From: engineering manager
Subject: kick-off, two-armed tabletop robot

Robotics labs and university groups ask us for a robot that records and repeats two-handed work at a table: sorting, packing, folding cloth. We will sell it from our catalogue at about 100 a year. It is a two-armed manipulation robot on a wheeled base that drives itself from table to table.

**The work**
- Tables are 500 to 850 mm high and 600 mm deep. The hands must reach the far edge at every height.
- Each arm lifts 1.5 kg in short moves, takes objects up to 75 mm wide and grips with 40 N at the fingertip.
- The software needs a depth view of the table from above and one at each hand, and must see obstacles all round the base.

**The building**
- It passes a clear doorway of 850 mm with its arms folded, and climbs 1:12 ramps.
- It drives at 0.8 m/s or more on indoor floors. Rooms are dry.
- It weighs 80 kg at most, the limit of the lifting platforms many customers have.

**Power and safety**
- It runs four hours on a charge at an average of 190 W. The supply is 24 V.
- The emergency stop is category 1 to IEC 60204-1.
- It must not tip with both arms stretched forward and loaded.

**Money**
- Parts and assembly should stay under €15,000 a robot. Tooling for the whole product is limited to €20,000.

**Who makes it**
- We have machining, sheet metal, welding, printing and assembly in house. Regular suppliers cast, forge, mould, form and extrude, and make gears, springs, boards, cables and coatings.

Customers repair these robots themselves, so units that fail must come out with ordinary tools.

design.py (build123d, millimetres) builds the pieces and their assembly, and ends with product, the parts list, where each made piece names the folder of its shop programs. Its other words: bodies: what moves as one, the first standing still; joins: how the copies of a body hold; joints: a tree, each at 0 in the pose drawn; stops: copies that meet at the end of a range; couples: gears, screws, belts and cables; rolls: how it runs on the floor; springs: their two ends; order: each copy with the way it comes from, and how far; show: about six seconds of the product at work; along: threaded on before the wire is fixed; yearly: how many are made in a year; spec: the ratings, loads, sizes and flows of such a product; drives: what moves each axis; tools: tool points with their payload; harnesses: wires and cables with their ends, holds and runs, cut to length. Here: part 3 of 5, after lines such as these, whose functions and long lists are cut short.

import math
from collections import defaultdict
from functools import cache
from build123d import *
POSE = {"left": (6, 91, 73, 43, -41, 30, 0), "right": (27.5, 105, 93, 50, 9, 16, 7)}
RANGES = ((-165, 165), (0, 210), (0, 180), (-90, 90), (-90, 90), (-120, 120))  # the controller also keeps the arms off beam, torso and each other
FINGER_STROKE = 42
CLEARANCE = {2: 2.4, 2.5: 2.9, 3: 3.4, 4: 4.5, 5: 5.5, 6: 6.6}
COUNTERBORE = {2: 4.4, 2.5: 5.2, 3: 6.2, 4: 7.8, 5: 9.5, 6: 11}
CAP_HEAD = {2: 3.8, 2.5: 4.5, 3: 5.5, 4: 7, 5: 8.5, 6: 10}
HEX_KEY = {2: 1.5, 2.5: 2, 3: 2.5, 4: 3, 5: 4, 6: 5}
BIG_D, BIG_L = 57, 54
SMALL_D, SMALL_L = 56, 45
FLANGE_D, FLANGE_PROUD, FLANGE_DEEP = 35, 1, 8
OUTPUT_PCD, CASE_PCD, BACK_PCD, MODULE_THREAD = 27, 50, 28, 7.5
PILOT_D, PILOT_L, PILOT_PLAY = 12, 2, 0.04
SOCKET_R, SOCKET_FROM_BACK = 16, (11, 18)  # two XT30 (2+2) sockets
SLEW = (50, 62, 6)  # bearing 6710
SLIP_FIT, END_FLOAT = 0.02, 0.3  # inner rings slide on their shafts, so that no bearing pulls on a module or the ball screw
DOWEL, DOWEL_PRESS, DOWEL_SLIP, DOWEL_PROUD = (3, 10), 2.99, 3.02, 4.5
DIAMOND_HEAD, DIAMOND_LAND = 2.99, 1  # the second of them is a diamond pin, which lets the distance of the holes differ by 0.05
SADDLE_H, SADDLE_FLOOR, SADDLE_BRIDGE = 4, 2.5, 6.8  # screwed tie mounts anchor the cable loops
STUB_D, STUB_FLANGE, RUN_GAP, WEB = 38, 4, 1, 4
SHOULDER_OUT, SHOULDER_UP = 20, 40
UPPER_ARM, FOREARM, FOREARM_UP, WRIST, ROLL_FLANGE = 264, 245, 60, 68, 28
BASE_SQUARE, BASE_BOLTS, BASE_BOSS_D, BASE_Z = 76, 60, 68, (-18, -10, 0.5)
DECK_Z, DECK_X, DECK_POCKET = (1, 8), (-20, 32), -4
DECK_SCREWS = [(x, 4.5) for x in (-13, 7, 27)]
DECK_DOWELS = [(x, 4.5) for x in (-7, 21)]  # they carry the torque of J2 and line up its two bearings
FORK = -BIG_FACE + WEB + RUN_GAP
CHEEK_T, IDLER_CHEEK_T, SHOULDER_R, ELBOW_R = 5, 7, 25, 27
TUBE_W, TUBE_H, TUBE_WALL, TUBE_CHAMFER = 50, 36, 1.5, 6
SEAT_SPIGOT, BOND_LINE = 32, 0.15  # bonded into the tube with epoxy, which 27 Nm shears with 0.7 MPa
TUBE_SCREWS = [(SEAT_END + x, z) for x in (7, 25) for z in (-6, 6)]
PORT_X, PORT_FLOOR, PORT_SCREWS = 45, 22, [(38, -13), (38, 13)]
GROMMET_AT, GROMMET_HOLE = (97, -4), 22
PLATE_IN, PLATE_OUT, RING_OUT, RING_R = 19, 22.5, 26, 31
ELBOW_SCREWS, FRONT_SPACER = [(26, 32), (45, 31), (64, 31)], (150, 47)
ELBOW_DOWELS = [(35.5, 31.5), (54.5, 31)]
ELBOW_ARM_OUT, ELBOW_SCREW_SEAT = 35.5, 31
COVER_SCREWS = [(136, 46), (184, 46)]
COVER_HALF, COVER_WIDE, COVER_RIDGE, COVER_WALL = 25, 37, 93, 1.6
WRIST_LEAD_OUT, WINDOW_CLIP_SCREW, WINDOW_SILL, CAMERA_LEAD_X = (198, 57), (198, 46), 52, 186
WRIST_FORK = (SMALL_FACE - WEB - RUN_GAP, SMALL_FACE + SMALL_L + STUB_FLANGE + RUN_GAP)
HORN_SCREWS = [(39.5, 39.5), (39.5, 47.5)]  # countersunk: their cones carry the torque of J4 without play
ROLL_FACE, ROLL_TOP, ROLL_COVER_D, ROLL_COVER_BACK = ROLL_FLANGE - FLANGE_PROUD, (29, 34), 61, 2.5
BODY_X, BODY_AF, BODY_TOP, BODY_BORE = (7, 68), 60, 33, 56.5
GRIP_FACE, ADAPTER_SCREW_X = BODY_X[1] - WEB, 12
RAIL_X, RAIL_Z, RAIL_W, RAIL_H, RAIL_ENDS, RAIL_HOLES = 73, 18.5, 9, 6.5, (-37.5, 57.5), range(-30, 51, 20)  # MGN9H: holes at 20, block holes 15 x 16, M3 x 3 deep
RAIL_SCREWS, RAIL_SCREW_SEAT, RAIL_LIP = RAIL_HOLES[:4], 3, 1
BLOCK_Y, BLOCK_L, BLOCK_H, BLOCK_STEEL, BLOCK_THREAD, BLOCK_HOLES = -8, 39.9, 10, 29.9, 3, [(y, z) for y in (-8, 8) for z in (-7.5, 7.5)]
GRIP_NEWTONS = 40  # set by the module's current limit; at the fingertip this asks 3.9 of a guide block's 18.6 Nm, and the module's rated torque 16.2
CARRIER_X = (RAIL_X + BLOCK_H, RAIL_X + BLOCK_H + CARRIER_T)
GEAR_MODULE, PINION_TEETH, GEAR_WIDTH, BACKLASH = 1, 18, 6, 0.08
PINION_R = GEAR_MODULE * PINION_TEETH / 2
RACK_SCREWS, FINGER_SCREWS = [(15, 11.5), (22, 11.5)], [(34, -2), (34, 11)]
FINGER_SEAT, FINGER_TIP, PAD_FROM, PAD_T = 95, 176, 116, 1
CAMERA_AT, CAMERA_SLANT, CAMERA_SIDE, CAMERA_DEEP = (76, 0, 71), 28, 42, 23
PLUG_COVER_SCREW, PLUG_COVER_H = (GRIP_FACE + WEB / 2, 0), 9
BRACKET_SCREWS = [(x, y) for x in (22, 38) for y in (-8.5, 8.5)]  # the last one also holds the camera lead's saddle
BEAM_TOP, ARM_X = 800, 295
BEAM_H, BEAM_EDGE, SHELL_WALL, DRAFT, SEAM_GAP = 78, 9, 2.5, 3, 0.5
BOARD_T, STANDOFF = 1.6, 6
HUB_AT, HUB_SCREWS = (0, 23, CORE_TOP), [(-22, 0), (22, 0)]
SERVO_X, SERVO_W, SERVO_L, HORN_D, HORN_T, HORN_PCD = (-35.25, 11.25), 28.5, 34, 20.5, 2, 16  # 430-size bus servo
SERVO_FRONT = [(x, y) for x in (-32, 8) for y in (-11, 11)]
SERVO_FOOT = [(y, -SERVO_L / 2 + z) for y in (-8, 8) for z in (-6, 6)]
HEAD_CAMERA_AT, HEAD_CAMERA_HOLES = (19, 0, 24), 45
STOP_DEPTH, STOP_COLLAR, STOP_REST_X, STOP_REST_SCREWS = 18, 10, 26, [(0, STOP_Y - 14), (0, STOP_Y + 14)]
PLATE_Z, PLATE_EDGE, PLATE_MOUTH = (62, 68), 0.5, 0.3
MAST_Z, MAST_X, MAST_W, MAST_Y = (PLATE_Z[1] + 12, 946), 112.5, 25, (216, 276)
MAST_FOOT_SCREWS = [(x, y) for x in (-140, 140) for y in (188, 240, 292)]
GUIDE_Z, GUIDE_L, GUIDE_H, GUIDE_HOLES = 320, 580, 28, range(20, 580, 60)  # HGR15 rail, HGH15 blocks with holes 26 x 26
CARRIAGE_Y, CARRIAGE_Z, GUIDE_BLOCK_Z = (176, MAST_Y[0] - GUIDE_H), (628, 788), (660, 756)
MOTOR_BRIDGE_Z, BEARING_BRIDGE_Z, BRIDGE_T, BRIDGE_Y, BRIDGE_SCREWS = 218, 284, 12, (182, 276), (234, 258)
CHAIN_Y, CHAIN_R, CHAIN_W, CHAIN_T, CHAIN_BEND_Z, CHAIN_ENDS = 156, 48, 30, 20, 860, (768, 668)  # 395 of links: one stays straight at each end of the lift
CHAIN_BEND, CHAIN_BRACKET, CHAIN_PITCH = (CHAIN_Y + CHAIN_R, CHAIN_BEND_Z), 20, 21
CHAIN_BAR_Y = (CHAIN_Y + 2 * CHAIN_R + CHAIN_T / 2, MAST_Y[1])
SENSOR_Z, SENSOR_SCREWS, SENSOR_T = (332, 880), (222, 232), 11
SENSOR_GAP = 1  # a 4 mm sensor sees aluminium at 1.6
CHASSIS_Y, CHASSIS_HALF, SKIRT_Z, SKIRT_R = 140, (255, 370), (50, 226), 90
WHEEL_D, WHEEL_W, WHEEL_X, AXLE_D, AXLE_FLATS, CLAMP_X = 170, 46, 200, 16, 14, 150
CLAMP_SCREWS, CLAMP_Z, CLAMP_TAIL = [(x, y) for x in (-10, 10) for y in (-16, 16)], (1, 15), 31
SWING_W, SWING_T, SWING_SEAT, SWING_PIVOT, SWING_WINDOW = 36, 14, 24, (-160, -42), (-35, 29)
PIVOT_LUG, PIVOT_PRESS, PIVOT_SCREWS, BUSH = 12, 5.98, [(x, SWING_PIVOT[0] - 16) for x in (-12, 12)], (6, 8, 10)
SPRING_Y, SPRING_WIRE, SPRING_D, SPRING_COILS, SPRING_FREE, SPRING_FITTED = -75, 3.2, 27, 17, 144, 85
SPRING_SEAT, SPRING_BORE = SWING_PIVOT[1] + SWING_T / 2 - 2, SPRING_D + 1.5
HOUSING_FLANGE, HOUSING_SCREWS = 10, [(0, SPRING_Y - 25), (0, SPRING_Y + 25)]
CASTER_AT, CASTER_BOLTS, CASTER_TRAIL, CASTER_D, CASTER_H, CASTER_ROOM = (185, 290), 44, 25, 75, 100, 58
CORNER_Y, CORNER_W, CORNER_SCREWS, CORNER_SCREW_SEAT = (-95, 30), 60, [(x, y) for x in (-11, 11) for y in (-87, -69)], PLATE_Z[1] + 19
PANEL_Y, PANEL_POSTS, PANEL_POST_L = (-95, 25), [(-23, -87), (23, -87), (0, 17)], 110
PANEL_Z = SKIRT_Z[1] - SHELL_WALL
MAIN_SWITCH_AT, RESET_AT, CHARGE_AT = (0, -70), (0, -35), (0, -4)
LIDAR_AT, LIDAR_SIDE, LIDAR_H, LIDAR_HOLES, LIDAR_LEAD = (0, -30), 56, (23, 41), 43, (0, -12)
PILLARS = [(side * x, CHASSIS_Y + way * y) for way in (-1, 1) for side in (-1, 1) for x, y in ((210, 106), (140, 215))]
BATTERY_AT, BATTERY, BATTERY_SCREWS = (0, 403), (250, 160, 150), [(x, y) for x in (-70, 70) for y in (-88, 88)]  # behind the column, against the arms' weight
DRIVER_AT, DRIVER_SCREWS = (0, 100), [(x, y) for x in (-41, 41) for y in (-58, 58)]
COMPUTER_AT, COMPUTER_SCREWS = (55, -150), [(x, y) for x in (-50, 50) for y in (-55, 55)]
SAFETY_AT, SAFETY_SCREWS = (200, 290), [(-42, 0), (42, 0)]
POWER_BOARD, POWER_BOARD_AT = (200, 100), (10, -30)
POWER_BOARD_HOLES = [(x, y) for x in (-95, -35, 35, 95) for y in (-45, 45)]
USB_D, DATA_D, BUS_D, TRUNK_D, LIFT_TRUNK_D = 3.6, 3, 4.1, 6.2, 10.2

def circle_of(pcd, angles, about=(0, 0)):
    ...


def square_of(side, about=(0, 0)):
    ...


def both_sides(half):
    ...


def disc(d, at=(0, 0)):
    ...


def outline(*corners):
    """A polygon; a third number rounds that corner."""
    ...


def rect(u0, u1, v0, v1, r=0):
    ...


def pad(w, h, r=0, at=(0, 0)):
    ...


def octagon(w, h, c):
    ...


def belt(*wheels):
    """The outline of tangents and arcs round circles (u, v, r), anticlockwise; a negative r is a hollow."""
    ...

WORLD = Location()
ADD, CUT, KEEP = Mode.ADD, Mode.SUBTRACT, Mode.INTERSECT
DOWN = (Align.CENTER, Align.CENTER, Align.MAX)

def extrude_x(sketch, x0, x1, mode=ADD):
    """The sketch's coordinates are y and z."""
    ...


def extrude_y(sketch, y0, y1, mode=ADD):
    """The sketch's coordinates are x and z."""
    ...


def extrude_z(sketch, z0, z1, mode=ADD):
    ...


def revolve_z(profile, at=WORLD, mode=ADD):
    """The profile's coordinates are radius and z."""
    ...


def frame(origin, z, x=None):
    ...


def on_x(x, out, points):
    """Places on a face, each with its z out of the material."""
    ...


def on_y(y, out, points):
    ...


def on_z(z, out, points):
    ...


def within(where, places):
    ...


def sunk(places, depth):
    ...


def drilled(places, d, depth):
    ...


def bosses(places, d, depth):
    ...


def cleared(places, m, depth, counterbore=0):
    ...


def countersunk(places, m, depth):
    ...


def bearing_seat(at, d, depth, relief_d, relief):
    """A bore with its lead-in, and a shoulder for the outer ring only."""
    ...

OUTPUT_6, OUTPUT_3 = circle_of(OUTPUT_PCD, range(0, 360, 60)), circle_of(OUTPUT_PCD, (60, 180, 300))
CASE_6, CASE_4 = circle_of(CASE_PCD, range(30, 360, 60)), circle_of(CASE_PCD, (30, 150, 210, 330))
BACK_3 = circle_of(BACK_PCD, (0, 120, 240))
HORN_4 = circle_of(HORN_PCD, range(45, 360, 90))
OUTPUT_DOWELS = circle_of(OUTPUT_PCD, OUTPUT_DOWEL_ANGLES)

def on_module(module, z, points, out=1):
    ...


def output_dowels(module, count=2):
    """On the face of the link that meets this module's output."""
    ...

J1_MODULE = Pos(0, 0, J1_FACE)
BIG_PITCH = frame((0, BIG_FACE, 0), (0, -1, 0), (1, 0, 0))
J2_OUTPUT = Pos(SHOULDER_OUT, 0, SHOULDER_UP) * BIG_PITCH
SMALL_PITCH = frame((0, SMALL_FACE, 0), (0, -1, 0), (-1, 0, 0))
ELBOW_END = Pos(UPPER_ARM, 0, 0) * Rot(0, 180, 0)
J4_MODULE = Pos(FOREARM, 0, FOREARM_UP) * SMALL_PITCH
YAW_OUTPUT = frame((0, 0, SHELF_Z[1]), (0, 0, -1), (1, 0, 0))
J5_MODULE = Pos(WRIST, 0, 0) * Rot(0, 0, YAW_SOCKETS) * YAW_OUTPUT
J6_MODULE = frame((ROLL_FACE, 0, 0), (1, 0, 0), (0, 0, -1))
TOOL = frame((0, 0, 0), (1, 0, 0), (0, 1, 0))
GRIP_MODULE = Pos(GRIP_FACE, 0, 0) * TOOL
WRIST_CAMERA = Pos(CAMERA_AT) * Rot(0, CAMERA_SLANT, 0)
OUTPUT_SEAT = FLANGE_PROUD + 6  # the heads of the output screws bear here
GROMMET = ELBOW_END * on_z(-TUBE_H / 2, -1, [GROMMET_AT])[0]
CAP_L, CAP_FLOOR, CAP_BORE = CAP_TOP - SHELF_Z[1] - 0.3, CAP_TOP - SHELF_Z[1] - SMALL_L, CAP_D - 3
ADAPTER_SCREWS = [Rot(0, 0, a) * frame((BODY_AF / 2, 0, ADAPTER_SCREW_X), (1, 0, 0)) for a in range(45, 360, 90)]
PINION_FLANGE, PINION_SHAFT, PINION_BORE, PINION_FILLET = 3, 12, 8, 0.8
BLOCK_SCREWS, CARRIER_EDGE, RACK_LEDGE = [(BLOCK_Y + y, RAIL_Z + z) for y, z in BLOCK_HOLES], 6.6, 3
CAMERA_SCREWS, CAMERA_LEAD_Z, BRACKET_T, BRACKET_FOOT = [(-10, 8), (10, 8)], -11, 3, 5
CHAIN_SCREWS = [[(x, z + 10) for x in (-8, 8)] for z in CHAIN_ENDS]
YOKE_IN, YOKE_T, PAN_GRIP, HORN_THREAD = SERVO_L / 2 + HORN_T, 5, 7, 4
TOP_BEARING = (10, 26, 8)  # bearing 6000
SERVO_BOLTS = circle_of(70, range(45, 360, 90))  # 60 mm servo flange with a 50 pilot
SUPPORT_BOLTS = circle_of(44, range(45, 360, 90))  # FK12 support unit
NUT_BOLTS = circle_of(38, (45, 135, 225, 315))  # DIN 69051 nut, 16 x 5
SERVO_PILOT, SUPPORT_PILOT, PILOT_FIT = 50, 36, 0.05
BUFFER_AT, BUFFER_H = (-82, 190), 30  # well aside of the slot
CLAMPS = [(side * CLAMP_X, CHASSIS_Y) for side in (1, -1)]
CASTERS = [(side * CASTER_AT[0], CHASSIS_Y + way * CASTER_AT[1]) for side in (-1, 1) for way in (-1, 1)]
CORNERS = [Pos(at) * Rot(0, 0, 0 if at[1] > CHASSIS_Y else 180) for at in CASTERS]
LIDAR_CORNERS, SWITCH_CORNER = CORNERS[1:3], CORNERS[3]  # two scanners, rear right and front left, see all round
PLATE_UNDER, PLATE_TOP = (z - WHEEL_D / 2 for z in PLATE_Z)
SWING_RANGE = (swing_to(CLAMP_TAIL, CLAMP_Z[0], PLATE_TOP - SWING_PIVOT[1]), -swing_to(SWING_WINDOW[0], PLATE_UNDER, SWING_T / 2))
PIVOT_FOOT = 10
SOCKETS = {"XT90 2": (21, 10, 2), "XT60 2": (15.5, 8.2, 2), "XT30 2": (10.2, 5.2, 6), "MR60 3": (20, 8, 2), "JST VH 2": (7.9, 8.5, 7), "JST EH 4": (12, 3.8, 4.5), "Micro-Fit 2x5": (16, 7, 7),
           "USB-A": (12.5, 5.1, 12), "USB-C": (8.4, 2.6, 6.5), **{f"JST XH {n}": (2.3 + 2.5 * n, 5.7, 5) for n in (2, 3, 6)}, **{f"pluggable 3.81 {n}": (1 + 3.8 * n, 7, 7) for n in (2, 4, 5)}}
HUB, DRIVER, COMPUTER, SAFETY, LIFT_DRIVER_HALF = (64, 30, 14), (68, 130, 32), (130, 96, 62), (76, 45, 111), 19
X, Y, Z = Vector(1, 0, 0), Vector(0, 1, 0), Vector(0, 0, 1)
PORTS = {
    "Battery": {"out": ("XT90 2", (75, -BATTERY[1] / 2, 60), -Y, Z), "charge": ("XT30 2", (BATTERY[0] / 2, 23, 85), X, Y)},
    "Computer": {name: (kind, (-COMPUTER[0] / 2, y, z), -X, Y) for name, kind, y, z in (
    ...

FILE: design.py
def sockets(unit):
    for kind, at, out, row in PORTS[unit].values():
        with Locations(frame(at, out, row)):
            Box(*SOCKETS[kind], align=DOWN, mode=CUT)


def make_screw(kind, m, length):
    r, tip = m / 2, 0.12 * m
    head = {
        "Cap": [(r, 0), (CAP_HEAD[m] / 2, 0), (CAP_HEAD[m] / 2, 0.9 * m), (CAP_HEAD[m] / 2 - 0.08 * m, m), (0, m)],
        "Button": [(r, 0), (0.95 * m, 0), (0.95 * m, 0.08 * m), (0.86 * m, 0.22 * m), (0.42 * m, 0.55 * m), (0, 0.55 * m)],
        "Flat": [(r, -0.62 * m), (1.12 * m, 0), (0, 0)],
    }[kind]
    key = HEX_KEY[m] if kind == "Cap" else HEX_KEY[m] - 0.5
    with BuildPart() as p:
        revolve_z([(0, -length), (r - tip, -length), (r, tip - length)] + head)
        with BuildSketch(Plane.XY.offset(head[-1][1])):
            RegularPolygon(key / 2, 6, major_radius=False)
        extrude(amount=-0.4 * m, mode=CUT)
    return p.part


def make_ring(bore, d, z0, z1):
    with BuildPart() as p:
        extrude_z(disc(d), z0, z1)
        extrude_z(disc(bore), z0, z1, CUT)
    return p.part


def bearing_ring(seat, land, width):
    edge, race = math.copysign(0.3, land - seat), [(land / 2, 0.7 * width), (land / 2 + 1, 0.5 * width), (land / 2, 0.3 * width)]
    with BuildPart() as p:
        revolve_z([(land / 2, 0), (seat / 2 + edge, 0), (seat / 2, 0.3), (seat / 2, width - 0.3), (seat / 2 + edge, width), (land / 2, width), *race])
    return p.part


def make_inner_ring(size, land):
    return bearing_ring(size[0], land, size[2])


def make_outer_ring(size, land):
    return bearing_ring(size[1], land + 0.2, size[2])


def make_standoff(m, flats, length, thread):
    with BuildPart() as p:
        with BuildSketch():
            RegularPolygon(flats / 2, 6, major_radius=False)
        extrude(amount=length)
        extrude_z(disc(m), -thread, 0)
        drilled([Pos(0, 0, length)], m, thread)
    return p.part


LAMPS = {BIG_D: (-1, (-3, 9, 2 - BIG_L, 6 - BIG_L)), SMALL_D: (1, (-7, -1, 1 - SMALL_L, 7 - SMALL_L))}  # each module's status lamp: its side, and its outline


def lamp_block(d, mode=ADD):
    side, box = LAMPS[d]
    extrude_y(rect(*box), side * d, side * (d / 2 - 2.5), mode)


def make_module_case(d, length):
    r = d / 2
    seams = [point for z in (-length + 23, -length / 4) if d == BIG_D for point in ((r, z - 0.4), (r - 0.4, z), (r, z + 0.4))]
    with BuildPart() as p:
        revolve_z([(0, -length), (r - 0.8, -length), (r, 0.8 - length), *seams, (r, -0.5), (r - 0.5, 0), (FLANGE_D / 2 + 0.05, 0), (FLANGE_D / 2 + 0.05, -FLANGE_DEEP), (0, -FLANGE_DEEP)])
        extrude_x(rect(-11, 11, SOCKET_FROM_BACK[0] - 3.3 - length, SOCKET_FROM_BACK[1] + 3.3 - length), SOCKET_R, d, CUT)
        drilled(on_z(0, 1, CASE_6) + on_z(-length, -1, BACK_3), 3, MODULE_THREAD)
        lamp_block(d, CUT)
    return p.part


def make_module_lamp(d, length):
    with BuildPart() as p:
        lamp_block(d)
        extrude_z(disc(d), -length, 0, KEEP)
    return p.part


def make_module_output():
    with BuildPart() as p:
        extrude_z(disc(FLANGE_D), -FLANGE_DEEP, FLANGE_PROUD)
        bearing_seat(Pos(0, 0, FLANGE_PROUD), PILOT_D, PILOT_L + 0.3, 8, 0.5)
        drilled(on_z(FLANGE_PROUD, 1, OUTPUT_6), 3, MODULE_THREAD)
        drilled(on_z(FLANGE_PROUD, 1, OUTPUT_DOWELS), DOWEL_SLIP, DOWEL_PROUD + 0.5)
    return p.part


def guide_section(w, h, play=0):
    """A profile rail with a ball groove in each flank."""
    u, groove = w / 2 + play, w / 10
    return outline(*both_sides([(u, -play), (u, 0.7 * h - groove), (u - groove, 0.7 * h), (u, 0.7 * h + groove), (u, h + play)]))


def make_finger_rail():
    with BuildPart() as p:
        extrude_x(guide_section(RAIL_W, RAIL_H), *RAIL_ENDS)
        cleared(on_z(RAIL_H, 1, [(x, 0) for x in RAIL_HOLES]), 3, RAIL_H, RAIL_H - RAIL_SCREW_SEAT)
        bosses(on_z(RAIL_H + 1.2, 1, [(RAIL_ENDS[0] + 1.5, 0), (RAIL_ENDS[1] - 1.5, 0)]), 1.6, 2)  # stopper pins
    return p.part


def make_finger_block():
    with BuildPart() as p:
        extrude_x(rect(-10, 10, 2, BLOCK_H), -BLOCK_STEEL / 2, BLOCK_STEEL / 2)
        extrude_x(rect(-9.8, 9.8, 2, BLOCK_H - 0.3), -BLOCK_L / 2, BLOCK_L / 2)
        extrude_x(guide_section(RAIL_W, RAIL_H, 0.03), -BLOCK_L, BLOCK_L, CUT)
        drilled(on_z(BLOCK_H, 1, BLOCK_HOLES), 3, BLOCK_THREAD)
    return p.part


def make_lift_rail():
    with BuildPart() as p:
        extrude_x(guide_section(15, 15), 0, GUIDE_L)
        cleared(on_z(15, 1, [(x, 0) for x in GUIDE_HOLES]), 4, 15, 5.3)
    return p.part


def make_lift_block():
    with BuildPart() as p:
        extrude_x(rect(-17, 17, 4.3, GUIDE_H), -19.7, 19.7)
        extrude_x(rect(-16.5, 16.5, 4.3, 24), -30.7, 30.7)
        extrude_x(guide_section(15, 15, 0.03), -40, 40, CUT)
        drilled(on_z(GUIDE_H, 1, square_of(26)), 4, 5)
    return p.part


def make_wrist_camera():
    with BuildPart() as p:
        extrude_x(pad(CAMERA_SIDE, CAMERA_SIDE, 5), -CAMERA_DEEP / 2, CAMERA_DEEP / 2)
        drilled(on_x(CAMERA_DEEP / 2, 1, [(-9, 0), (9, 0)]), 10, 0.8)
        drilled(on_x(-CAMERA_DEEP / 2, -1, CAMERA_SCREWS), 3, 6)
        sockets("Wrist camera")
    return p.part


HEAD_CAMERA_TAPS = on_x(0, -1, [(side * HEAD_CAMERA_HOLES / 2, 0) for side in (-1, 1)])


def make_head_camera():
    with BuildPart() as p:
        extrude_x(pad(90, 25, 12.4), 0, 25)
        drilled(on_x(25, 1, [(y, 0) for y in (-32, -17, 11, 32)]), 8, 0.8)
        drilled(HEAD_CAMERA_TAPS, 3, 6)
        sockets("Head camera")
    return p.part


SERVO_TAPS = on_z(0, 1, SERVO_FRONT) + on_x(SERVO_X[0], -1, SERVO_FOOT)
HORN_TAPS = on_z(HORN_T, 1, HORN_4) + on_z(-SERVO_L - HORN_T, -1, HORN_4)


def make_neck_servo():
    with BuildPart() as p:
        extrude_z(rect(*SERVO_X, -SERVO_W / 2, SERVO_W / 2, 2), -SERVO_L, 0)
        extrude_z(disc(8.1), -SERVO_L, 0, CUT)
        drilled([WORLD, *on_z(-SERVO_L, -1, [(0, 0)])], HORN_D + 0.2, 3)
        drilled(SERVO_TAPS, 2.5, 5)
        sockets("Neck servo")
    return p.part


def make_neck_horn():
    with BuildPart() as p:
        extrude_z(disc(8), -SERVO_L - 1, 1)
        extrude_z(disc(HORN_D), -2.9, HORN_T)
        extrude_z(disc(HORN_D), -SERVO_L - HORN_T, 2.9 - SERVO_L)
        drilled(HORN_TAPS, 2, HORN_THREAD)
    return p.part


LIFT_SERVO_L = 132


def make_lift_servo():
    with BuildPart() as p:
        extrude_z(pad(60, 60, 4), -8, 0)
        extrude_z(outline(*octagon(60, 60, 18)), -LIFT_SERVO_L, -8)
        extrude_z(rect(-62, -22, -LIFT_DRIVER_HALF, LIFT_DRIVER_HALF, 3), -LIFT_SERVO_L, -50)  # its driver
        extrude_z(disc(SERVO_PILOT), 0, 3)
        extrude_z(disc(14.1), -20, 3, CUT)
        cleared(on_z(0, 1, SERVO_BOLTS), 5, 8)
        sockets("Lift servo")
    return p.part


def make_rod(d, z0, z1):
    with BuildPart() as p:
        extrude_z(disc(d), z0, z1)
    return p.part


def make_pin(d, length):
    with BuildPart() as p:
        extrude_z(disc(d), 0, length)
        chamfer(p.edges().filter_by(GeomType.CIRCLE), d / 10)
    return p.part

def make_diamond_pin():
    """A round shank and a grinding neck; the head is relieved on four flanks, and bears only on its two lands toward y."""
    (d, length), shank, neck = DOWEL, DOWEL[1] - DOWEL_PROUD, 0.5
    r, lead, flank = DIAMOND_HEAD / 2, d / 10, math.tan(math.radians(30))
    tip = math.sqrt(r**2 - DIAMOND_LAND**2 / 4) + DIAMOND_LAND / 2 / flank
    with BuildPart() as p:
        revolve_z([(0, 0), (d / 2 - lead, 0), (d / 2, lead), (d / 2, shank), (r - 0.1, shank), (r - 0.1, shank + neck), (r, shank + neck), (r, length - lead), (r - lead, length), (0, length)])
        extrude_z(disc(2 * d) - outline((tip * flank, 0), (0, tip), (-tip * flank, 0), (0, -tip)), shank, length, CUT)
    return p.part


COUPLING_Z = (MOTOR_BRIDGE_Z + 16, MOTOR_BRIDGE_Z + 51)
COUPLING_SCREWS = on_y(-5, -1, [(10.5, COUPLING_Z[0] + 6), (10.5, COUPLING_Z[1] - 6)])
SUPPORT_Z = (BEARING_BRIDGE_Z - 12, BEARING_BRIDGE_Z + 28)


def make_coupling():
    with BuildPart() as p:
        extrude_z(disc(30), *COUPLING_Z)
        extrude_z(disc(10), *COUPLING_Z, CUT)
        extrude_z(disc(14), COUPLING_Z[0], COUPLING_Z[0] + 16, CUT)
        for z in (COUPLING_Z[0], COUPLING_Z[1] - 12):
            extrude_z(rect(0, 16, -0.5, 0.5), z, z + 12, CUT)
        drilled(COUPLING_SCREWS, 3, 20)
        drilled(COUPLING_SCREWS, CLEARANCE[3], 5)
        drilled(sunk(COUPLING_SCREWS, -12), COUNTERBORE[3], 12)
    return p.part


def make_ball_screw():
    with BuildPart() as p:
        extrude_z(disc(10), COUPLING_Z[1] - 14, SUPPORT_Z[0])
        extrude_z(disc(12), *SUPPORT_Z)
        extrude_z(disc(16), SUPPORT_Z[1], MAST_Z[1] - 3)
        extrude_z(disc(TOP_BEARING[0] - SLIP_FIT), MAST_Z[1] - 3, MAST_Z[1] + 10)
    return p.part


def make_ball_nut():
    with BuildPart() as p:
        extrude_z(disc(48), 0, 10)
        extrude_z(pad(60, 40), 0, 10, KEEP)
        extrude_z(disc(28), -32, 0)
        extrude_z(disc(16.1), -32, 10, CUT)
        cleared(on_z(10, 1, NUT_BOLTS), 5, 10)
    return p.part


def make_screw_support():
    with BuildPart() as p:
        extrude_z(pad(44, 44, 6), 0, 10)
        extrude_z(disc(SUPPORT_PILOT), -17, 0)
        extrude_z(disc(20.1), -17, 10, CUT)
        cleared(on_z(10, 1, SUPPORT_BOLTS), 4, 10)
    return p.part


def make_buffer():
    with BuildPart() as p:
        extrude_z(disc(20), 0, BUFFER_H)
        extrude_z(disc(6), -10, 0)
    return p.part


def make_end_switch():
    with BuildPart() as p:
        extrude_x(rect(MAST_Y[0] + 1, SENSOR_SCREWS[1] + 5, -5, 5, 1), -SENSOR_T, 0)
        extrude_x(rect(CARRIAGE_Y[1] + SENSOR_GAP, SENSOR_SCREWS[0], -5, 5, 1), -SENSOR_T, -5.5)
        cleared(on_x(0, 1, [(y, 0) for y in SENSOR_SCREWS]), 3, SENSOR_T)
    return p.part


CHAIN_SEATS = on_y(CHAIN_BAR_Y[0] - 3, -1, CHAIN_SCREWS[1])


def chain_strand(y, end, out):
    """Straight links from an open end bracket up to the bend; the gaps between them show on the outer side."""
    extrude_z(pad(CHAIN_W, CHAIN_T, 0, (0, y)), end, CHAIN_BEND_Z)
    extrude_z(pad(CHAIN_W - 6, CHAIN_T - 6, 0, (0, y)), end, CHAIN_BEND_Z, CUT)
    extrude_z(pad(CHAIN_W - 6, CHAIN_T, 0, (0, y - 3)), end, end + CHAIN_BRACKET, CUT)
    drilled(on_x(CHAIN_W, 1, [(y + out * CHAIN_T / 2, z) for z in range(CHAIN_BEND_Z - 8, end + CHAIN_BRACKET, -CHAIN_PITCH)]), 3, 2 * CHAIN_W)


def make_chain_end():
    """The strand that travels with the beam."""
    with BuildPart() as p:
        chain_strand(CHAIN_Y, CHAIN_ENDS[0], -1)
        countersunk(on_y(CHAIN_Y + CHAIN_T / 2 - 3, -1, CHAIN_SCREWS[0]), 3, 3)
    return p.part


def make_energy_chain():
    """The standing strand and the bend."""
    with BuildPart() as p:
        extrude_x(disc(2 * CHAIN_R + CHAIN_T, CHAIN_BEND), -CHAIN_W / 2, CHAIN_W / 2)
        extrude_x(disc(2 * CHAIN_R + CHAIN_T - 6, CHAIN_BEND), 3 - CHAIN_W / 2, CHAIN_W / 2 - 3, CUT)
        extrude_x(disc(2 * CHAIN_R - CHAIN_T + 6, CHAIN_BEND), -CHAIN_W / 2, CHAIN_W / 2)
        extrude_x(disc(2 * CHAIN_R - CHAIN_T, CHAIN_BEND), -CHAIN_W, CHAIN_W, CUT)
        split(bisect_by=Plane.XY.offset(CHAIN_BEND_Z))
        drilled(on_x(CHAIN_W, 1, circle_of(2 * CHAIN_R + CHAIN_T, range(15, 180, 25), CHAIN_BEND)), 3, 2 * CHAIN_W)
        chain_strand(CHAIN_Y + 2 * CHAIN_R, CHAIN_ENDS[1], 1)
        countersunk(CHAIN_SEATS, 3, 3)
    return p.part


def make_panel_unit(head, body_d, body_l):
    """A 22 mm panel fitting: its head, its barrel through the cover, and what lies behind."""
    with BuildPart() as p:
        revolve_z([(0, -body_l), (body_d / 2, -body_l), (body_d / 2, -14), (11, -14), (11, 0), *head])
    return p.part


def make_stop_switch():
    with BuildPart() as p:
        add(make_panel_unit([(14.5, 0), (14.5, STOP_COLLAR), (12.05, STOP_COLLAR), (12.05, 2), (0, 2)], 21, STOP_DEPTH))
        with BuildSketch(Plane.XY.offset(STOP_COLLAR)):
            with PolarLocations(15, 8, start_angle=15):
                Rectangle(3.5, 3)
        extrude(amount=-5, mode=CUT)
    return p.part


def make_stop_mushroom():
    with BuildPart() as p:
        revolve_z([(0, 6), (12, 6), (12, STOP_COLLAR + 4), (18, 16), (18, 22, 1.5), (0, 22.5)])
    return p.part


def make_main_switch():
    with BuildPart() as p:
        revolve_z([(0, -34), (19, -34, 2), (19, -SHELL_WALL), (11, -SHELL_WALL), (11, 12), (0, 12)])
        extrude_z(pad(6, 20, 2.5), 12, 30)
    return p.part


def make_reset_button():
    return make_panel_unit([(14, 0), (14, 3), (10, 3), (10, 5), (0, 5)], 20, 26)


def make_charge_socket():
    return make_panel_unit([(14, 0), (14, 3), (9, 3), (9, -10), (0, -10)], 20, 24)


def make_flanged_box(unit, size, flange, holes, m, fins=0):
    with BuildPart() as p:
        extrude_z(pad(*flange, 4), 0, 3)
        extrude_z(pad(*size[:2], 4), 0, size[2])
        for k in range(fins):
            extrude_z(pad(4, size[1], 0, ((k - (fins - 1) / 2) * 9, 0)), size[2] - 8, size[2], CUT)
        cleared(on_z(3, 1, holes), m, 3)
        sockets(unit)
    return p.part


LIDAR_TAPS = on_z(0, -1, square_of(LIDAR_HOLES))


def make_lidar():
    with BuildPart() as p:
        extrude_z(pad(LIDAR_SIDE, LIDAR_SIDE, 8), 0, LIDAR_H[0])
        extrude_z(disc(46), *LIDAR_H)
        fillet(p.edges().group_by(Axis.Z)[-1], 3)
        drilled(LIDAR_TAPS, 2.5, 4)
        sockets("Lidar")
    return p.part


def make_usb_hub():
    with BuildPart() as p:
        extrude_z(pad(*HUB[:2], 1), 0, HUB[2])
        drilled(on_z(0, -1, HUB_SCREWS), 3, 5)
        sockets("USB hub")
    return p.part


AXLE_END = CLAMP_X - 20 - WHEEL_X


def make_wheel_axle():
    with BuildPart() as p:
        extrude_z(disc(AXLE_D), AXLE_END, 0)
        extrude_z(pad(AXLE_D, AXLE_FLATS), AXLE_END, 0, KEEP)
        extrude_z(disc(AXLE_D + 4), CLAMP_X + 18 - WHEEL_X, 0)
        extrude_z(disc(100), -WHEEL_W / 2 + 4, 12)
    return p.part


def make_wheel():
    r, w = WHEEL_D / 2, WHEEL_W / 2
    with BuildPart() as p:
        revolve_z([(0, 12), (50.05, 12), (50.05, 4 - w), (64, 4 - w), (66, -w), (r, -w, 10), (r, w, 10), (66, w), (64, w - 4), (0, w - 2)])
    return p.part


def make_caster_plate():
    with BuildPart() as p:
        extrude_z(pad(60, 60, 5), -3, 0)
        extrude_z(disc(42), -9, -3)
        extrude_z(disc(12), -13, -9)
        cleared(on_z(0, 1, square_of(CASTER_BOLTS)), 5, 3)
    return p.part


CASTER_AXLE = (CASTER_TRAIL, CASTER_D / 2 - CASTER_H)


def make_caster_fork():
    with BuildPart() as p:
        extrude_x(belt((*CASTER_AXLE, 9), (20, -11, 2), (-19, -11, 2)), -16, 16)
        extrude_x(rect(-40, 60, -CASTER_H, -13), -13.5, 13.5, CUT)
        extrude_x(disc(8, CASTER_AXLE), -16, 16)
        extrude_z(disc(12.1), -13, 0, CUT)
    return p.part


def make_caster_wheel():
    with BuildPart() as p:
        revolve_z([(4.05, -13.3), (CASTER_D / 2, -12.5, 6), (CASTER_D / 2, 12.5, 6), (4.05, 13.3)])
    return p.part


def make_grommet():
    r, lip = GROMMET_HOLE / 2, -TUBE_WALL
    with BuildPart() as p:
        revolve_z([(TRUNK_D / 2, lip - 2), (r - 0.5, lip - 2), (r + 0.7, lip), (r, lip), (r, 0), (r + 2, 0), (r + 2, 1.5), (5, 3), (TRUNK_D / 2, 3)])
    return p.part


def make_tie_saddle():
    with BuildPart() as p:
        extrude_z(rect(-4.5, SADDLE_BRIDGE, -4, 4, 1), 0, SADDLE_FLOOR)
        extrude_z(pad(6.4, 8, 0, (SADDLE_BRIDGE, 0)), 0, SADDLE_H)
        extrude_y(pad(3.6, 1.5, 0, (SADDLE_BRIDGE, SADDLE_H / 2)), -5, 5, CUT)
        countersunk([Pos(0, 0, SADDLE_FLOOR)], 3, SADDLE_FLOOR)
    return p.part


def make_nut(m, flats, height):
    with BuildPart() as p:
        with BuildSketch():
            RegularPolygon(flats / 2, 6, major_radius=False)
            Circle(m / 2, mode=CUT)
        extrude(amount=height)
    return p.part


MOUNT_H = 3.2


def make_tie_mount():
    with BuildPart() as p:
        extrude_z(pad(9, 7, 1), 0, MOUNT_H)
        extrude_y(rect(-1.8, 1.8, 0.7, 2.2), -5, 5, CUT)
    return p.part


# ================================================================ where each copy stands, and in which order it goes in
PLACES, BODIES = defaultdict(list), defaultdict(list, chassis=[])
JOINS, JOINTS, STOPS, SPRINGS, COUPLES, DRIVES, TOOLS, LOADS = [], [], [], [], [], [], [], []


def point(where, p=(0, 0, 0)):
    return [round(v, 4) for v in (where * Pos(*p)).position]


def direction(where, v):
    return [round(c, 6) for c in (where * Pos(*v)).position - where.position]


def place(piece, body, *where):
    names = [f"{piece}-{len(PLACES[piece]) + k + 1}" for k in range(len(where))]
    PLACES[piece] += where
    BODIES[body] += names
    return names


def put(names, way=None, travel=60, where=WORLD):
    return {"put": names, "from": direction(where, way), "travel": travel} if way is not None else {"put": names}


def group(name, steps, way, travel, where=WORLD):
    return [{"group": name, "steps": steps}, put(["@" + name], way, travel, where)]


def along_axes(piece, body, places, travel, beside=None):
    """Steps that bring these copies in, each along its own axis; beside: the way by which they reach that axis."""
    ways = defaultdict(list)
    for name, p in zip(place(piece, body, *places), places):
        ways[tuple(direction(p, Z))].append(name)
    return [{"put": names, "path": [[travel * c for c in way], list(beside)]} if beside else put(names, way, travel) for way, names in ways.items()]


def screws(size, body, where, places, way_in=2, beside=None):
    kind, thread = size.split()  # every screw that goes into metal is set with medium threadlocker
    return along_axes(f"{kind} screw {thread}", body, within(where, places), float(thread.split("x")[1]) + way_in, beside)


def inserts(m, host, body, where, places):
    steps = along_axes(f"Insert M{m}", body, within(where, places), 8)
    JOINS.extend([name, host[0], "press"] for step in steps for name in step["put"])  # knurled, and melted in with a hot tip
    return steps


def dowels(host, body, places, piece="Dowel", depth=DOWEL[1] - DOWEL_PROUD):
    """Pressed so deep into the host, at these places on its faces."""
    steps = along_axes(piece, body, sunk(places, depth), depth + 2)
    JOINS.extend([name, host[0], "press"] for step in steps for name in step["put"])
    return steps


def dowelled(piece, body, where, places, *size):
    """The steps that give a piece its dowels on the bench."""
    host = place(piece, body, where)
    return [put(host), *dowels(host, body, within(where, places), *size)]


def clocked(piece, body, where, module, others=()):
    """The same for a link on J1 to J3: a dowel, and a diamond pin whose lands stand square to the line between the two."""
    first, second = output_dowels(module)
    steps = dowelled(piece, body, where, [first, *others])
    return steps + dowels(steps[0]["put"], body, [where * second], "Diamond pin")


def join(a, b, how):
    JOINS.append([a[0], b[0], how])


def joint(name, on, moves, where, axis, span=None, kind="hinge"):
    JOINTS.append({"name": name, "type": kind, "on": on, "moves": moves, "at": point(where), "axis": direction(where, axis), **({"range": list(span)} if span else {})})


def module(size, name, holds, turns, where, output):
    """A joint module: its case on one link, its output on the next."""
    parts = place(f"{size} module", holds, where) + place(f"{size} module output", turns, output)
    rated, peak, speed = {"Large": (9, 27, 215), "Small": (3, 7, 720)}[size]
    DRIVES.append({"joint": name, "by": parts[:], "rated": rated, "peak": peak, "speed": speed, "brake": False})  # such modules have none: a stop lowers the arms before it cuts their supply
    return parts + place(f"{size} module lamp", holds, where)


def bearing(name, inner, housing, outer, where):
    """Pressed into its housing first; the shaft slides into it later."""
    rings = place(f"{name} inner ring", inner, where) + place(f"{name} outer ring", outer, where)
    join(rings[1:], housing, "press")
    return rings


def links(side):
    q = POSE[side]
    steps = [Rot(0, 0, q[0]), Pos(SHOULDER_OUT, 0, SHOULDER_UP) * Rot(0, q[1] - 180, 0), Pos(UPPER_ARM, 0, 0) * Rot(0, 180 - q[2], 0), Pos(FOREARM, 0, FOREARM_UP) * Rot(0, q[3], 0), Pos(WRIST, 0, 0) * Rot(0, 0, q[4]), Pos(ROLL_FLANGE, 0, 0) * Rot(q[5], 0, 0)]
    frames = [Pos(ARM_X if side == "left" else -ARM_X, 0, BEAM_TOP) * Rot(0, 0, -90)]
    for step in steps:
        frames.append(frames[-1] * step)
    return frames, ["beam"] + [f"{side} {link}" for link in ("shoulder", "upper arm", "forearm", "wrist", "roll bracket", "gripper")]


def arm_base_steps(side):
    f, b = links(side)
    base = place("Arm base", b[0], f[0])
    steps = [put(module("Large", f"{side} J1", b[0], b[1], f[0] * Rot(0, 0, 180) * J1_MODULE, f[1] * J1_MODULE)), put(base, Z), *screws("Flat M3x10", b[0], f[0], on_module(J1_MODULE, WEB, CASE_6))]
    steps += [put(bearing("Slew", b[1], base, b[0], f[0] * Pos(0, 0, BASE_Z[2] - SLEW[2])), Z, 20)]
    return group(f"{side} base", steps, Z, 80) + screws("Cap M5x16", b[0], f[0], on_z(BASE_Z[1], 1, square_of(BASE_BOLTS)))


def gripper_steps(side):
    f, b = links(side)
    hand, body, slide = f[6], b[6], POSE[side][6]
    turn = math.degrees(1 / PINION_R)
    gear = hand * Rot(-slide * turn, 0, 0) * GRIP_MODULE
    joint(f"{side} grip", body, f"{side} pinion", hand * GRIP_MODULE, -Z, (-slide * turn, (FINGER_STROKE - slide) * turn))
    pinion = place("Pinion", f"{side} pinion", gear * Pos(0, 0, FLANGE_PROUD))
    steps = [
        put(module("Small", f"{side} grip", body, f"{side} pinion", hand * GRIP_MODULE, gear)),
        put(pinion, X, 20, hand), *screws("Flat M3x8", f"{side} pinion", gear, on_z(FLANGE_PROUD + PINION_FLANGE, 1, OUTPUT_3)),
        put(place("Gripper body", body, hand), X, 100, hand), put(place("Rail plate", body, hand), X, 40, hand),
        *screws("Flat M3x16", body, hand, on_module(GRIP_MODULE, RAIL_X - GRIP_FACE, CASE_4)),
    ]
    DRIVES[-1]["torque_limit"] = 2 * GRIP_NEWTONS * PINION_R / 1000  # without friction; the limit in the module's driver is set higher, on a force gauge
    fingers = []
    for k in (0, 1):
        jaw, half = f"{side} finger {k + 1}", hand * Rot(180 * k, 0, 0)
        moved, rail = half * Pos(0, slide, 0), Pos(RAIL_X, 0, RAIL_Z) * TOOL
        rack, finger, rubber = place("Rack", jaw, moved), place("Finger", jaw, moved), place("Finger pad", jaw, moved * frame((0, 0, 0), Y, X))
        joint(jaw, body, jaw, moved * rail, X, (-slide, FINGER_STROKE - slide), "slide")
        COUPLES.append({"follows": jaw, "drive": f"{side} grip", "ratio": 1 / turn, "between": rack + pinion})
        join(rubber, finger, "glue")
        LOADS.append({"on": finger[0], "newtons": GRIP_NEWTONS, "way": direction(half, Y), "at": point(moved, (FINGER_TIP - 5, PAD_T, 0))})
        block = place("Finger block", jaw, moved * rail * Pos(BLOCK_Y, 0, 0))
        carrier = place("Finger carrier", jaw, moved)
        guide = [put(place("Finger rail", body, half * rail) + block), put(carrier, X, 20, hand), *screws("Flat M3x8", jaw, moved, on_x(CARRIER_X[1], 1, BLOCK_SCREWS))]
        steps += group(f"{jaw} guide", guide, Y, 80, half)
        for some, opened in ((RAIL_SCREWS[:-1], FINGER_STROKE), (RAIL_SCREWS[-1:], 0)):
            aside = {"aside": {name: direction(half, Y * (opened - slide)) for name in guide[2]["put"] + carrier + block}} if opened != slide else {}
            steps.append(screws("Cap M3x8", body, half * rail, on_z(RAIL_SCREW_SEAT, 1, [(y, 0) for y in some]), 15)[0] | aside)
        steps += [put(rack, X, 20, hand), *screws("Cap M2.5x10", jaw, moved, on_x(CARRIER_X[1] + GEAR_WIDTH, 1, RACK_SCREWS))]
        fingers += group(jaw, [put(finger), put(rubber, -Y, 10, half)], X, 100, hand) + screws("Cap M3x12", jaw, moved, on_x(FINGER_SEAT, 1, FINGER_SCREWS), 40)
    camera = [
        put(place("Camera bracket", body, hand)), put(place("Wrist camera", body, hand * WRIST_CAMERA), X, 40, hand * WRIST_CAMERA),
        *screws("Flat M3x8", body, hand * WRIST_CAMERA, on_x(-CAMERA_DEEP / 2 - BRACKET_T, -1, CAMERA_SCREWS)),
    ]
    steps += fingers + group(f"{side} camera", camera, Z, 40, hand) + screws("Button M3x10", body, hand, on_z(BODY_TOP + BRACKET_FOOT, 1, BRACKET_SCREWS[:-1]))
    return [
        *group(f"{side} adapter", dowelled("Gripper adapter", body, hand * TOOL, on_z(0, -1, OUTPUT_DOWELS[:1])), X, 20, hand), *screws("Cap M3x12", body, hand * TOOL, on_z(BODY_X[0], 1, OUTPUT_3)),
        *group(f"{side} gripper", steps, X, 30, hand), *screws("Button M3x6", body, hand * TOOL, ADAPTER_SCREWS),
    ]


def arm_steps(side):
    f, b = links(side)
    for k, axis in enumerate((Z, Y, -Y, Y, Z, X)):
        joint(f"{side} J{k + 1}", b[k], b[k + 1], f[k + 1], axis, [end - POSE[side][k] for end in RANGES[k]])

    def stub_on(case, length, body):
        where = case * on_z(-length, -1, [(0, 0)])[0]
        return where * Pos(0, 0, STUB_FLANGE + RUN_GAP), [put(place("Idler stub", body, where), Z, 20, where), *screws("Flat M3x10", body, where, on_z(STUB_FLANGE, 1, BACK_3))]

    def idler(stub, cheek, inner, k, pins=()):
        plate = place(cheek, b[k], f[k])
        return group(f"{side} {cheek.lower()}", [put(plate), put(bearing("Idler", inner, plate, b[k], stub[0]), -Y, 20, f[k]), *dowels(plate, b[k], within(f[k], pins))], Y, 30, f[k])

    table = clocked("Turntable", b[1], f[1], J1_MODULE, on_y(-FORK, -1, DECK_DOWELS) + on_y(FORK, 1, DECK_DOWELS))
    steps = [
        *group(f"{side} turntable", table, Z, 30), *screws("Cap M3x16", b[1], f[1], on_z(DECK_POCKET, 1, OUTPUT_6)),
        *group(f"{side} shoulder drive cheek", clocked("Shoulder drive cheek", b[1], f[1], J2_OUTPUT), -Y, 20, f[1]),
        *screws("Button M3x10", b[1], f[1], on_y(-FORK - CHEEK_T, -1, DECK_SCREWS)),
    ]

    tube = place("Upper arm tube", b[2], f[2])
    upper, stubs = [put(tube)], []
    for name, end, k, output in (("J2", f[2], 1, f[1] * Pos(SHOULDER_OUT, 0, SHOULDER_UP)), ("J3", f[2] * ELBOW_END, 3, f[3])):
        stubs.append(stub_on(end * BIG_PITCH, BIG_L, b[2]))
        seat = place("Motor seat", b[2], end)
        join(seat, tube, "glue")
        upper += [
            put(seat, -X, SEAT_SPIGOT + 10, end), *screws("Button M3x6", b[2], end, [p for s in (-1, 1) for p in on_y(s * TUBE_W / 2, s, TUBE_SCREWS)]),
            put(module("Large", f"{side} {name}", b[2], b[k], end * BIG_PITCH, output * BIG_PITCH), Y, 70, end), *screws("Flat M3x10", b[2], end, on_module(BIG_PITCH, WEB, CASE_6)), *stubs[-1][1],
        ]
    steps += [
        *group(f"{side} upper arm", upper, Y, 40, f[1]), *screws("Cap M3x12", b[1], f[1] * Pos(SHOULDER_OUT, 0, SHOULDER_UP), on_module(BIG_PITCH, OUTPUT_SEAT, OUTPUT_6), 20, direction(f[1], X * 200)),
        *idler(stubs[0], "Shoulder idler cheek", b[2], 1), *screws("Button M3x10", b[1], f[1], on_y(FORK + CHEEK_T, 1, DECK_SCREWS)),
    ]

    stub = stub_on(f[3] * J4_MODULE, SMALL_L, b[3])
    spacers = place("Forearm spacer", b[3], *within(f[3], on_y(0, 1, ELBOW_SCREWS + [FRONT_SPACER])))
    fore = [
        put(place("Forearm drive plate", b[3], f[3])), put(module("Small", f"{side} J4", b[3], b[4], f[3] * J4_MODULE, f[4] * SMALL_PITCH), Y, 20, f[3]),
        *screws("Flat M3x10", b[3], f[3], on_module(J4_MODULE, WEB, CASE_4)), put(spacers, Y, 20, f[3]),
        *group(f"{side} elbow drive cheek", clocked("Elbow drive cheek", b[3], f[3], BIG_PITCH, on_y(-PLATE_OUT, 1, ELBOW_DOWELS)), -Y, 20, f[3]),
        *screws("Cap M4x20", b[3], f[3], on_y(-ELBOW_SCREW_SEAT, -1, ELBOW_SCREWS)), put(place("Forearm idler plate", b[3], f[3]), Y, 20, f[3]),
        *screws("Flat M4x12", b[3], f[3], [on_y(s * PLATE_OUT, s, [FRONT_SPACER])[0] for s in (-1, 1)]), *stub[1],
    ]
    steps += [
        *group(f"{side} forearm", fore, -Y, 80, f[3]), *screws("Cap M3x12", b[3], f[3], on_module(BIG_PITCH, OUTPUT_SEAT, OUTPUT_6), 20, (0, 0, 300)),
        *idler(stubs[1], "Elbow idler cheek", b[2], 3, on_y(PLATE_OUT, -1, ELBOW_DOWELS)), *screws("Cap M4x20", b[3], f[3], on_y(ELBOW_SCREW_SEAT, 1, ELBOW_SCREWS)),
    ]

    cap = f[4] * J5_MODULE * Pos(0, 0, -SMALL_L - CAP_FLOOR)
    wrist = [
        put(place("Wrist shelf", b[4], f[4])), put(module("Small", f"{side} J5", b[4], b[5], f[4] * J5_MODULE, f[5] * YAW_OUTPUT), Z, 30, f[4]), *screws("Flat M3x10", b[4], f[4], on_module(J5_MODULE, WEB, CASE_4)),
        put(place("Wrist cap", b[4], cap), Z, 60, f[4]), *screws("Cap M3x8", b[4], cap, on_z(0, -1, BACK_3)),
        *group(f"{side} roll bracket", dowelled("Roll bracket", b[5], f[5], output_dowels(YAW_OUTPUT, 1)), -Z, 20, f[5]), *screws("Flat M3x16", b[5], f[5], on_module(YAW_OUTPUT, OUTPUT_SEAT + 3, OUTPUT_3)),
        put(module("Small", f"{side} J6", b[5], b[6], f[5] * J6_MODULE, f[6] * TOOL * Pos(0, 0, -FLANGE_PROUD)), -X, 70, f[5]), *screws("Flat M3x10", b[5], f[5], on_module(J6_MODULE, WEB, CASE_4)),
        put(place("Roll cover", b[5], f[5]), -X, 70, f[5]), *screws("Button M3x8", b[5], f[5], on_module(J6_MODULE, -SMALL_L - ROLL_COVER_BACK, BACK_3, -1)),
        *group(f"{side} wrist drive cheek", dowelled("Wrist drive cheek", b[4], f[4], output_dowels(SMALL_PITCH, 1)), -Y, 20, f[4]), *screws("Flat M3x10", b[4], f[4], on_y(WRIST_FORK[0] - WEB, -1, HORN_SCREWS)),
    ]
    steps += [
        *group(f"{side} wrist", wrist, -Y, 70, f[4]), *screws("Cap M3x12", b[4], f[4], on_module(SMALL_PITCH, OUTPUT_SEAT, OUTPUT_3)),
        *idler(stub, "Wrist idler cheek", b[3], 4), *screws("Flat M3x10", b[4], f[4], on_y(WRIST_FORK[1] + WEB, 1, HORN_SCREWS)), *gripper_steps(side),
    ]
    TOOLS.append({"on": f"Rail plate-{len(TOOLS) + 1}", "at": point(f[6], (FINGER_TIP - 25, 0, 0)), "payload_kg": 1.5})

    steps += [put(place("Window clip", b[3], f[3]), Y, 20, f[3]), *screws("Button M2.5x6", b[3], f[3], on_y(COVER_HALF, 1, [WINDOW_CLIP_SCREW]))]
    steps += [put(place("Forearm cover", b[3], f[3]), Z, 110, f[3]), *screws("Button M2.5x6", b[3], f[3], [p for s in (-1, 1) for p in on_y(s * COVER_HALF, s, COVER_SCREWS)])]
    for end in (f[2], f[2] * ELBOW_END):
        steps += [put(place("Port clip", b[2], end), Y, 20, end), *screws("Cap M2.5x8", b[2], end, on_y(PORT_FLOOR + 3, 1, PORT_SCREWS))]
    return steps + [put(place("Grommet", b[2], f[2] * GROMMET), Z, 15, f[2] * GROMMET), put(place("Plug cover", b[6], f[6]), Y, 20, f[6]), *screws("Cap M2x8", b[6], f[6], on_y(BODY_AF / 2 + 3, 1, [PLUG_COVER_SCREW]))]


def board_steps(name, body, where, holes):
    return [*along_axes("Standoff", body, within(where, on_z(-STANDOFF, 1, holes)), 10), put(place(name, body, where), Z, 20, where), *screws("Button M3x6", body, where, on_z(BOARD_T, 1, holes), 20, (0, 0, 300))]


WHEELS = [frame((side * WHEEL_X, CHASSIS_Y, WHEEL_D / 2), (side, 0, 0), (0, side, 0)) for side in (1, -1)]


def drive_wheel_steps(side, axle, wheel):
    body, swing, name = "chassis", f"{side} swing arm", f"{side} wheel"
    ears, seat = [axle * on_x(s * SWING_W / 2, s, [SWING_PIVOT])[0] for s in (1, -1)], axle * Pos(0, SPRING_Y, SPRING_SEAT)
    arm, block, clamp, spring = place("Swing arm", swing, axle), place("Pivot block", body, axle), place("Axle clamp", swing, axle), place("Wheel spring", body, seat)
    bushes, pin = along_axes("Swing bush", swing, ears, 15), place("Swing pin", body, *sunk(ears[:1], SWING_W))
    motor = place("Wheel axle", swing, wheel) + place("Wheel", name, wheel)
    for piece, host in ((bushes[0]["put"], arm), (bushes[1]["put"], arm), (pin, block)):
        join(piece, host, "press")
    joint(f"{side} swing", body, swing, axle * Pos(0, *SWING_PIVOT), X, SWING_RANGE)  # the foot of a 1:12 ramp takes 12 of the 15 mm
    joint(name, swing, name, Pos(wheel.position), X)
    STOPS.extend({"joint": f"{side} swing", "at": end, "between": piece + ["Chassis plate-1"]} for end, piece in zip(SWING_RANGE, (clamp, arm)))
    SPRINGS.append({"copy": spring[0], "from": [body, point(seat, (0, 0, SPRING_FITTED))], "to": [swing, point(seat)]})
    DRIVES.append({"joint": name, "by": motor, "rated": 6, "peak": 18, "speed": 680, "brake": True})
    return [
        *group(swing, [put(arm), *bushes, put(block, -Y, 30), put(pin, X, 40)], -Z, 40), *screws("Cap M5x16", body, axle, on_z(PLATE_UNDER - PIVOT_FOOT, -1, PIVOT_SCREWS)),
        put(motor, Z, 120), put(clamp, Z, 20), *screws("Cap M6x30", swing, axle, on_z(CLAMP_Z[1], 1, CLAMP_SCREWS)),
        put(spring, Z, 30), put(place("Spring housing", body, axle), Z, 80),  # two M5 threaded rods with nuts draw it down against 275 N; its screws then replace them one at a time
        *screws("Cap M5x16", body, axle, on_z(PLATE_TOP + HOUSING_FLANGE, 1, HOUSING_SCREWS)),
    ]


SWITCH_PANEL = SWITCH_CORNER * Pos(0, 0, SKIRT_Z[1])


def corner_panel_steps():
    body, switch = "chassis", SWITCH_PANEL * Pos(MAIN_SWITCH_AT)
    controls = [put(place("Switch panel", body, SWITCH_CORNER * Pos(0, 0, PANEL_Z))), put(place("Main switch", body, switch), -Z, 50), put(place("Panel nut", body, switch * Rot(180, 0, 0)), Z, 40)]
    for name, at in (("Reset button", RESET_AT), ("Charge socket", CHARGE_AT)):
        controls += panel_steps(place(name, body, SWITCH_PANEL * Pos(at)), SWITCH_PANEL * Pos(at))
    panels, steps = [("switch panel", SWITCH_CORNER, controls)], []
    for k, corner in enumerate(LIDAR_CORNERS, 1):
        lidar = corner * Pos(*LIDAR_AT, SKIRT_Z[1])
        panels.append((f"lidar {k}", corner, [put(place("Lidar panel", body, corner * Pos(0, 0, PANEL_Z))), put(place("Lidar", body, lidar), Z, 20), *screws("Button M2.5x6", body, lidar, sunk(LIDAR_TAPS, -SHELL_WALL))]))
    for name, corner, parts in panels:
        steps += [*along_axes("Panel post", body, within(corner, on_z(PANEL_Z - PANEL_POST_L, 1, PANEL_POSTS)), 12), *group(name, parts, Z, 50), *screws("Button M5x8", body, corner, on_z(SKIRT_Z[1], 1, PANEL_POSTS))]
    return steps

def chassis_steps():
    body, deck = "chassis", PLATE_Z[1]
    steps = [put(place("Chassis plate", body, Pos(0, 0, PLATE_Z[0])))]
    for k, (at, corner) in enumerate(zip(CASTERS, CORNERS), 1):
        top = Pos(*at, CASTER_H)
        steps += [put(place("Caster bracket", body, corner), Z, 20), *screws("Cap M6x25", body, corner, on_z(CORNER_SCREW_SEAT, 1, CORNER_SCREWS), 30)]
        axle = top * frame((0, *CASTER_AXLE), X)
        joint(f"caster {k} swivel", body, f"caster {k}", top, Z)
        joint(f"caster {k} roll", f"caster {k}", f"caster wheel {k}", axle, Z)
        steps += [put(place("Caster plate", body, top) + place("Caster fork", f"caster {k}", top) + place("Caster wheel", f"caster wheel {k}", axle), -Z, 50), *screws("Button M5x12", body, top, on_z(-3, -1, square_of(CASTER_BOLTS)))]
    for side, at, wheel in zip(POSE, CLAMPS, WHEELS):
        steps += drive_wheel_steps(side, Pos(*at, WHEEL_D / 2), wheel)
    steps += [*group("column", column_steps(), Z, 60), *screws("Cap M6x18", body, WORLD, on_z(MAST_Z[0], 1, MAST_FOOT_SCREWS))]
    for name, at, holes, size in (("Battery", BATTERY_AT, BATTERY_SCREWS, "Button M5x8"), ("Wheel driver", DRIVER_AT, DRIVER_SCREWS, "Button M4x8"),
                                  ("Computer", COMPUTER_AT, COMPUTER_SCREWS, "Button M4x8"), ("Safety relay", SAFETY_AT, SAFETY_SCREWS, "Button M4x8")):
        steps += [put(place(name, body, Pos(*at, deck)), Z, 40), *screws(size, body, Pos(*at, deck), on_z(3, 1, holes))]
    steps += board_steps("Power board", body, Pos(*POWER_BOARD_AT, deck + STANDOFF), POWER_BOARD_HOLES)
    return steps + corner_panel_steps() + [put(place("Pillar", body, *on_z(deck, 1, PILLARS)), Z, 20), *screws("Cap M4x16", body, WORLD, on_z(PLATE_Z[0], -1, PILLARS))]
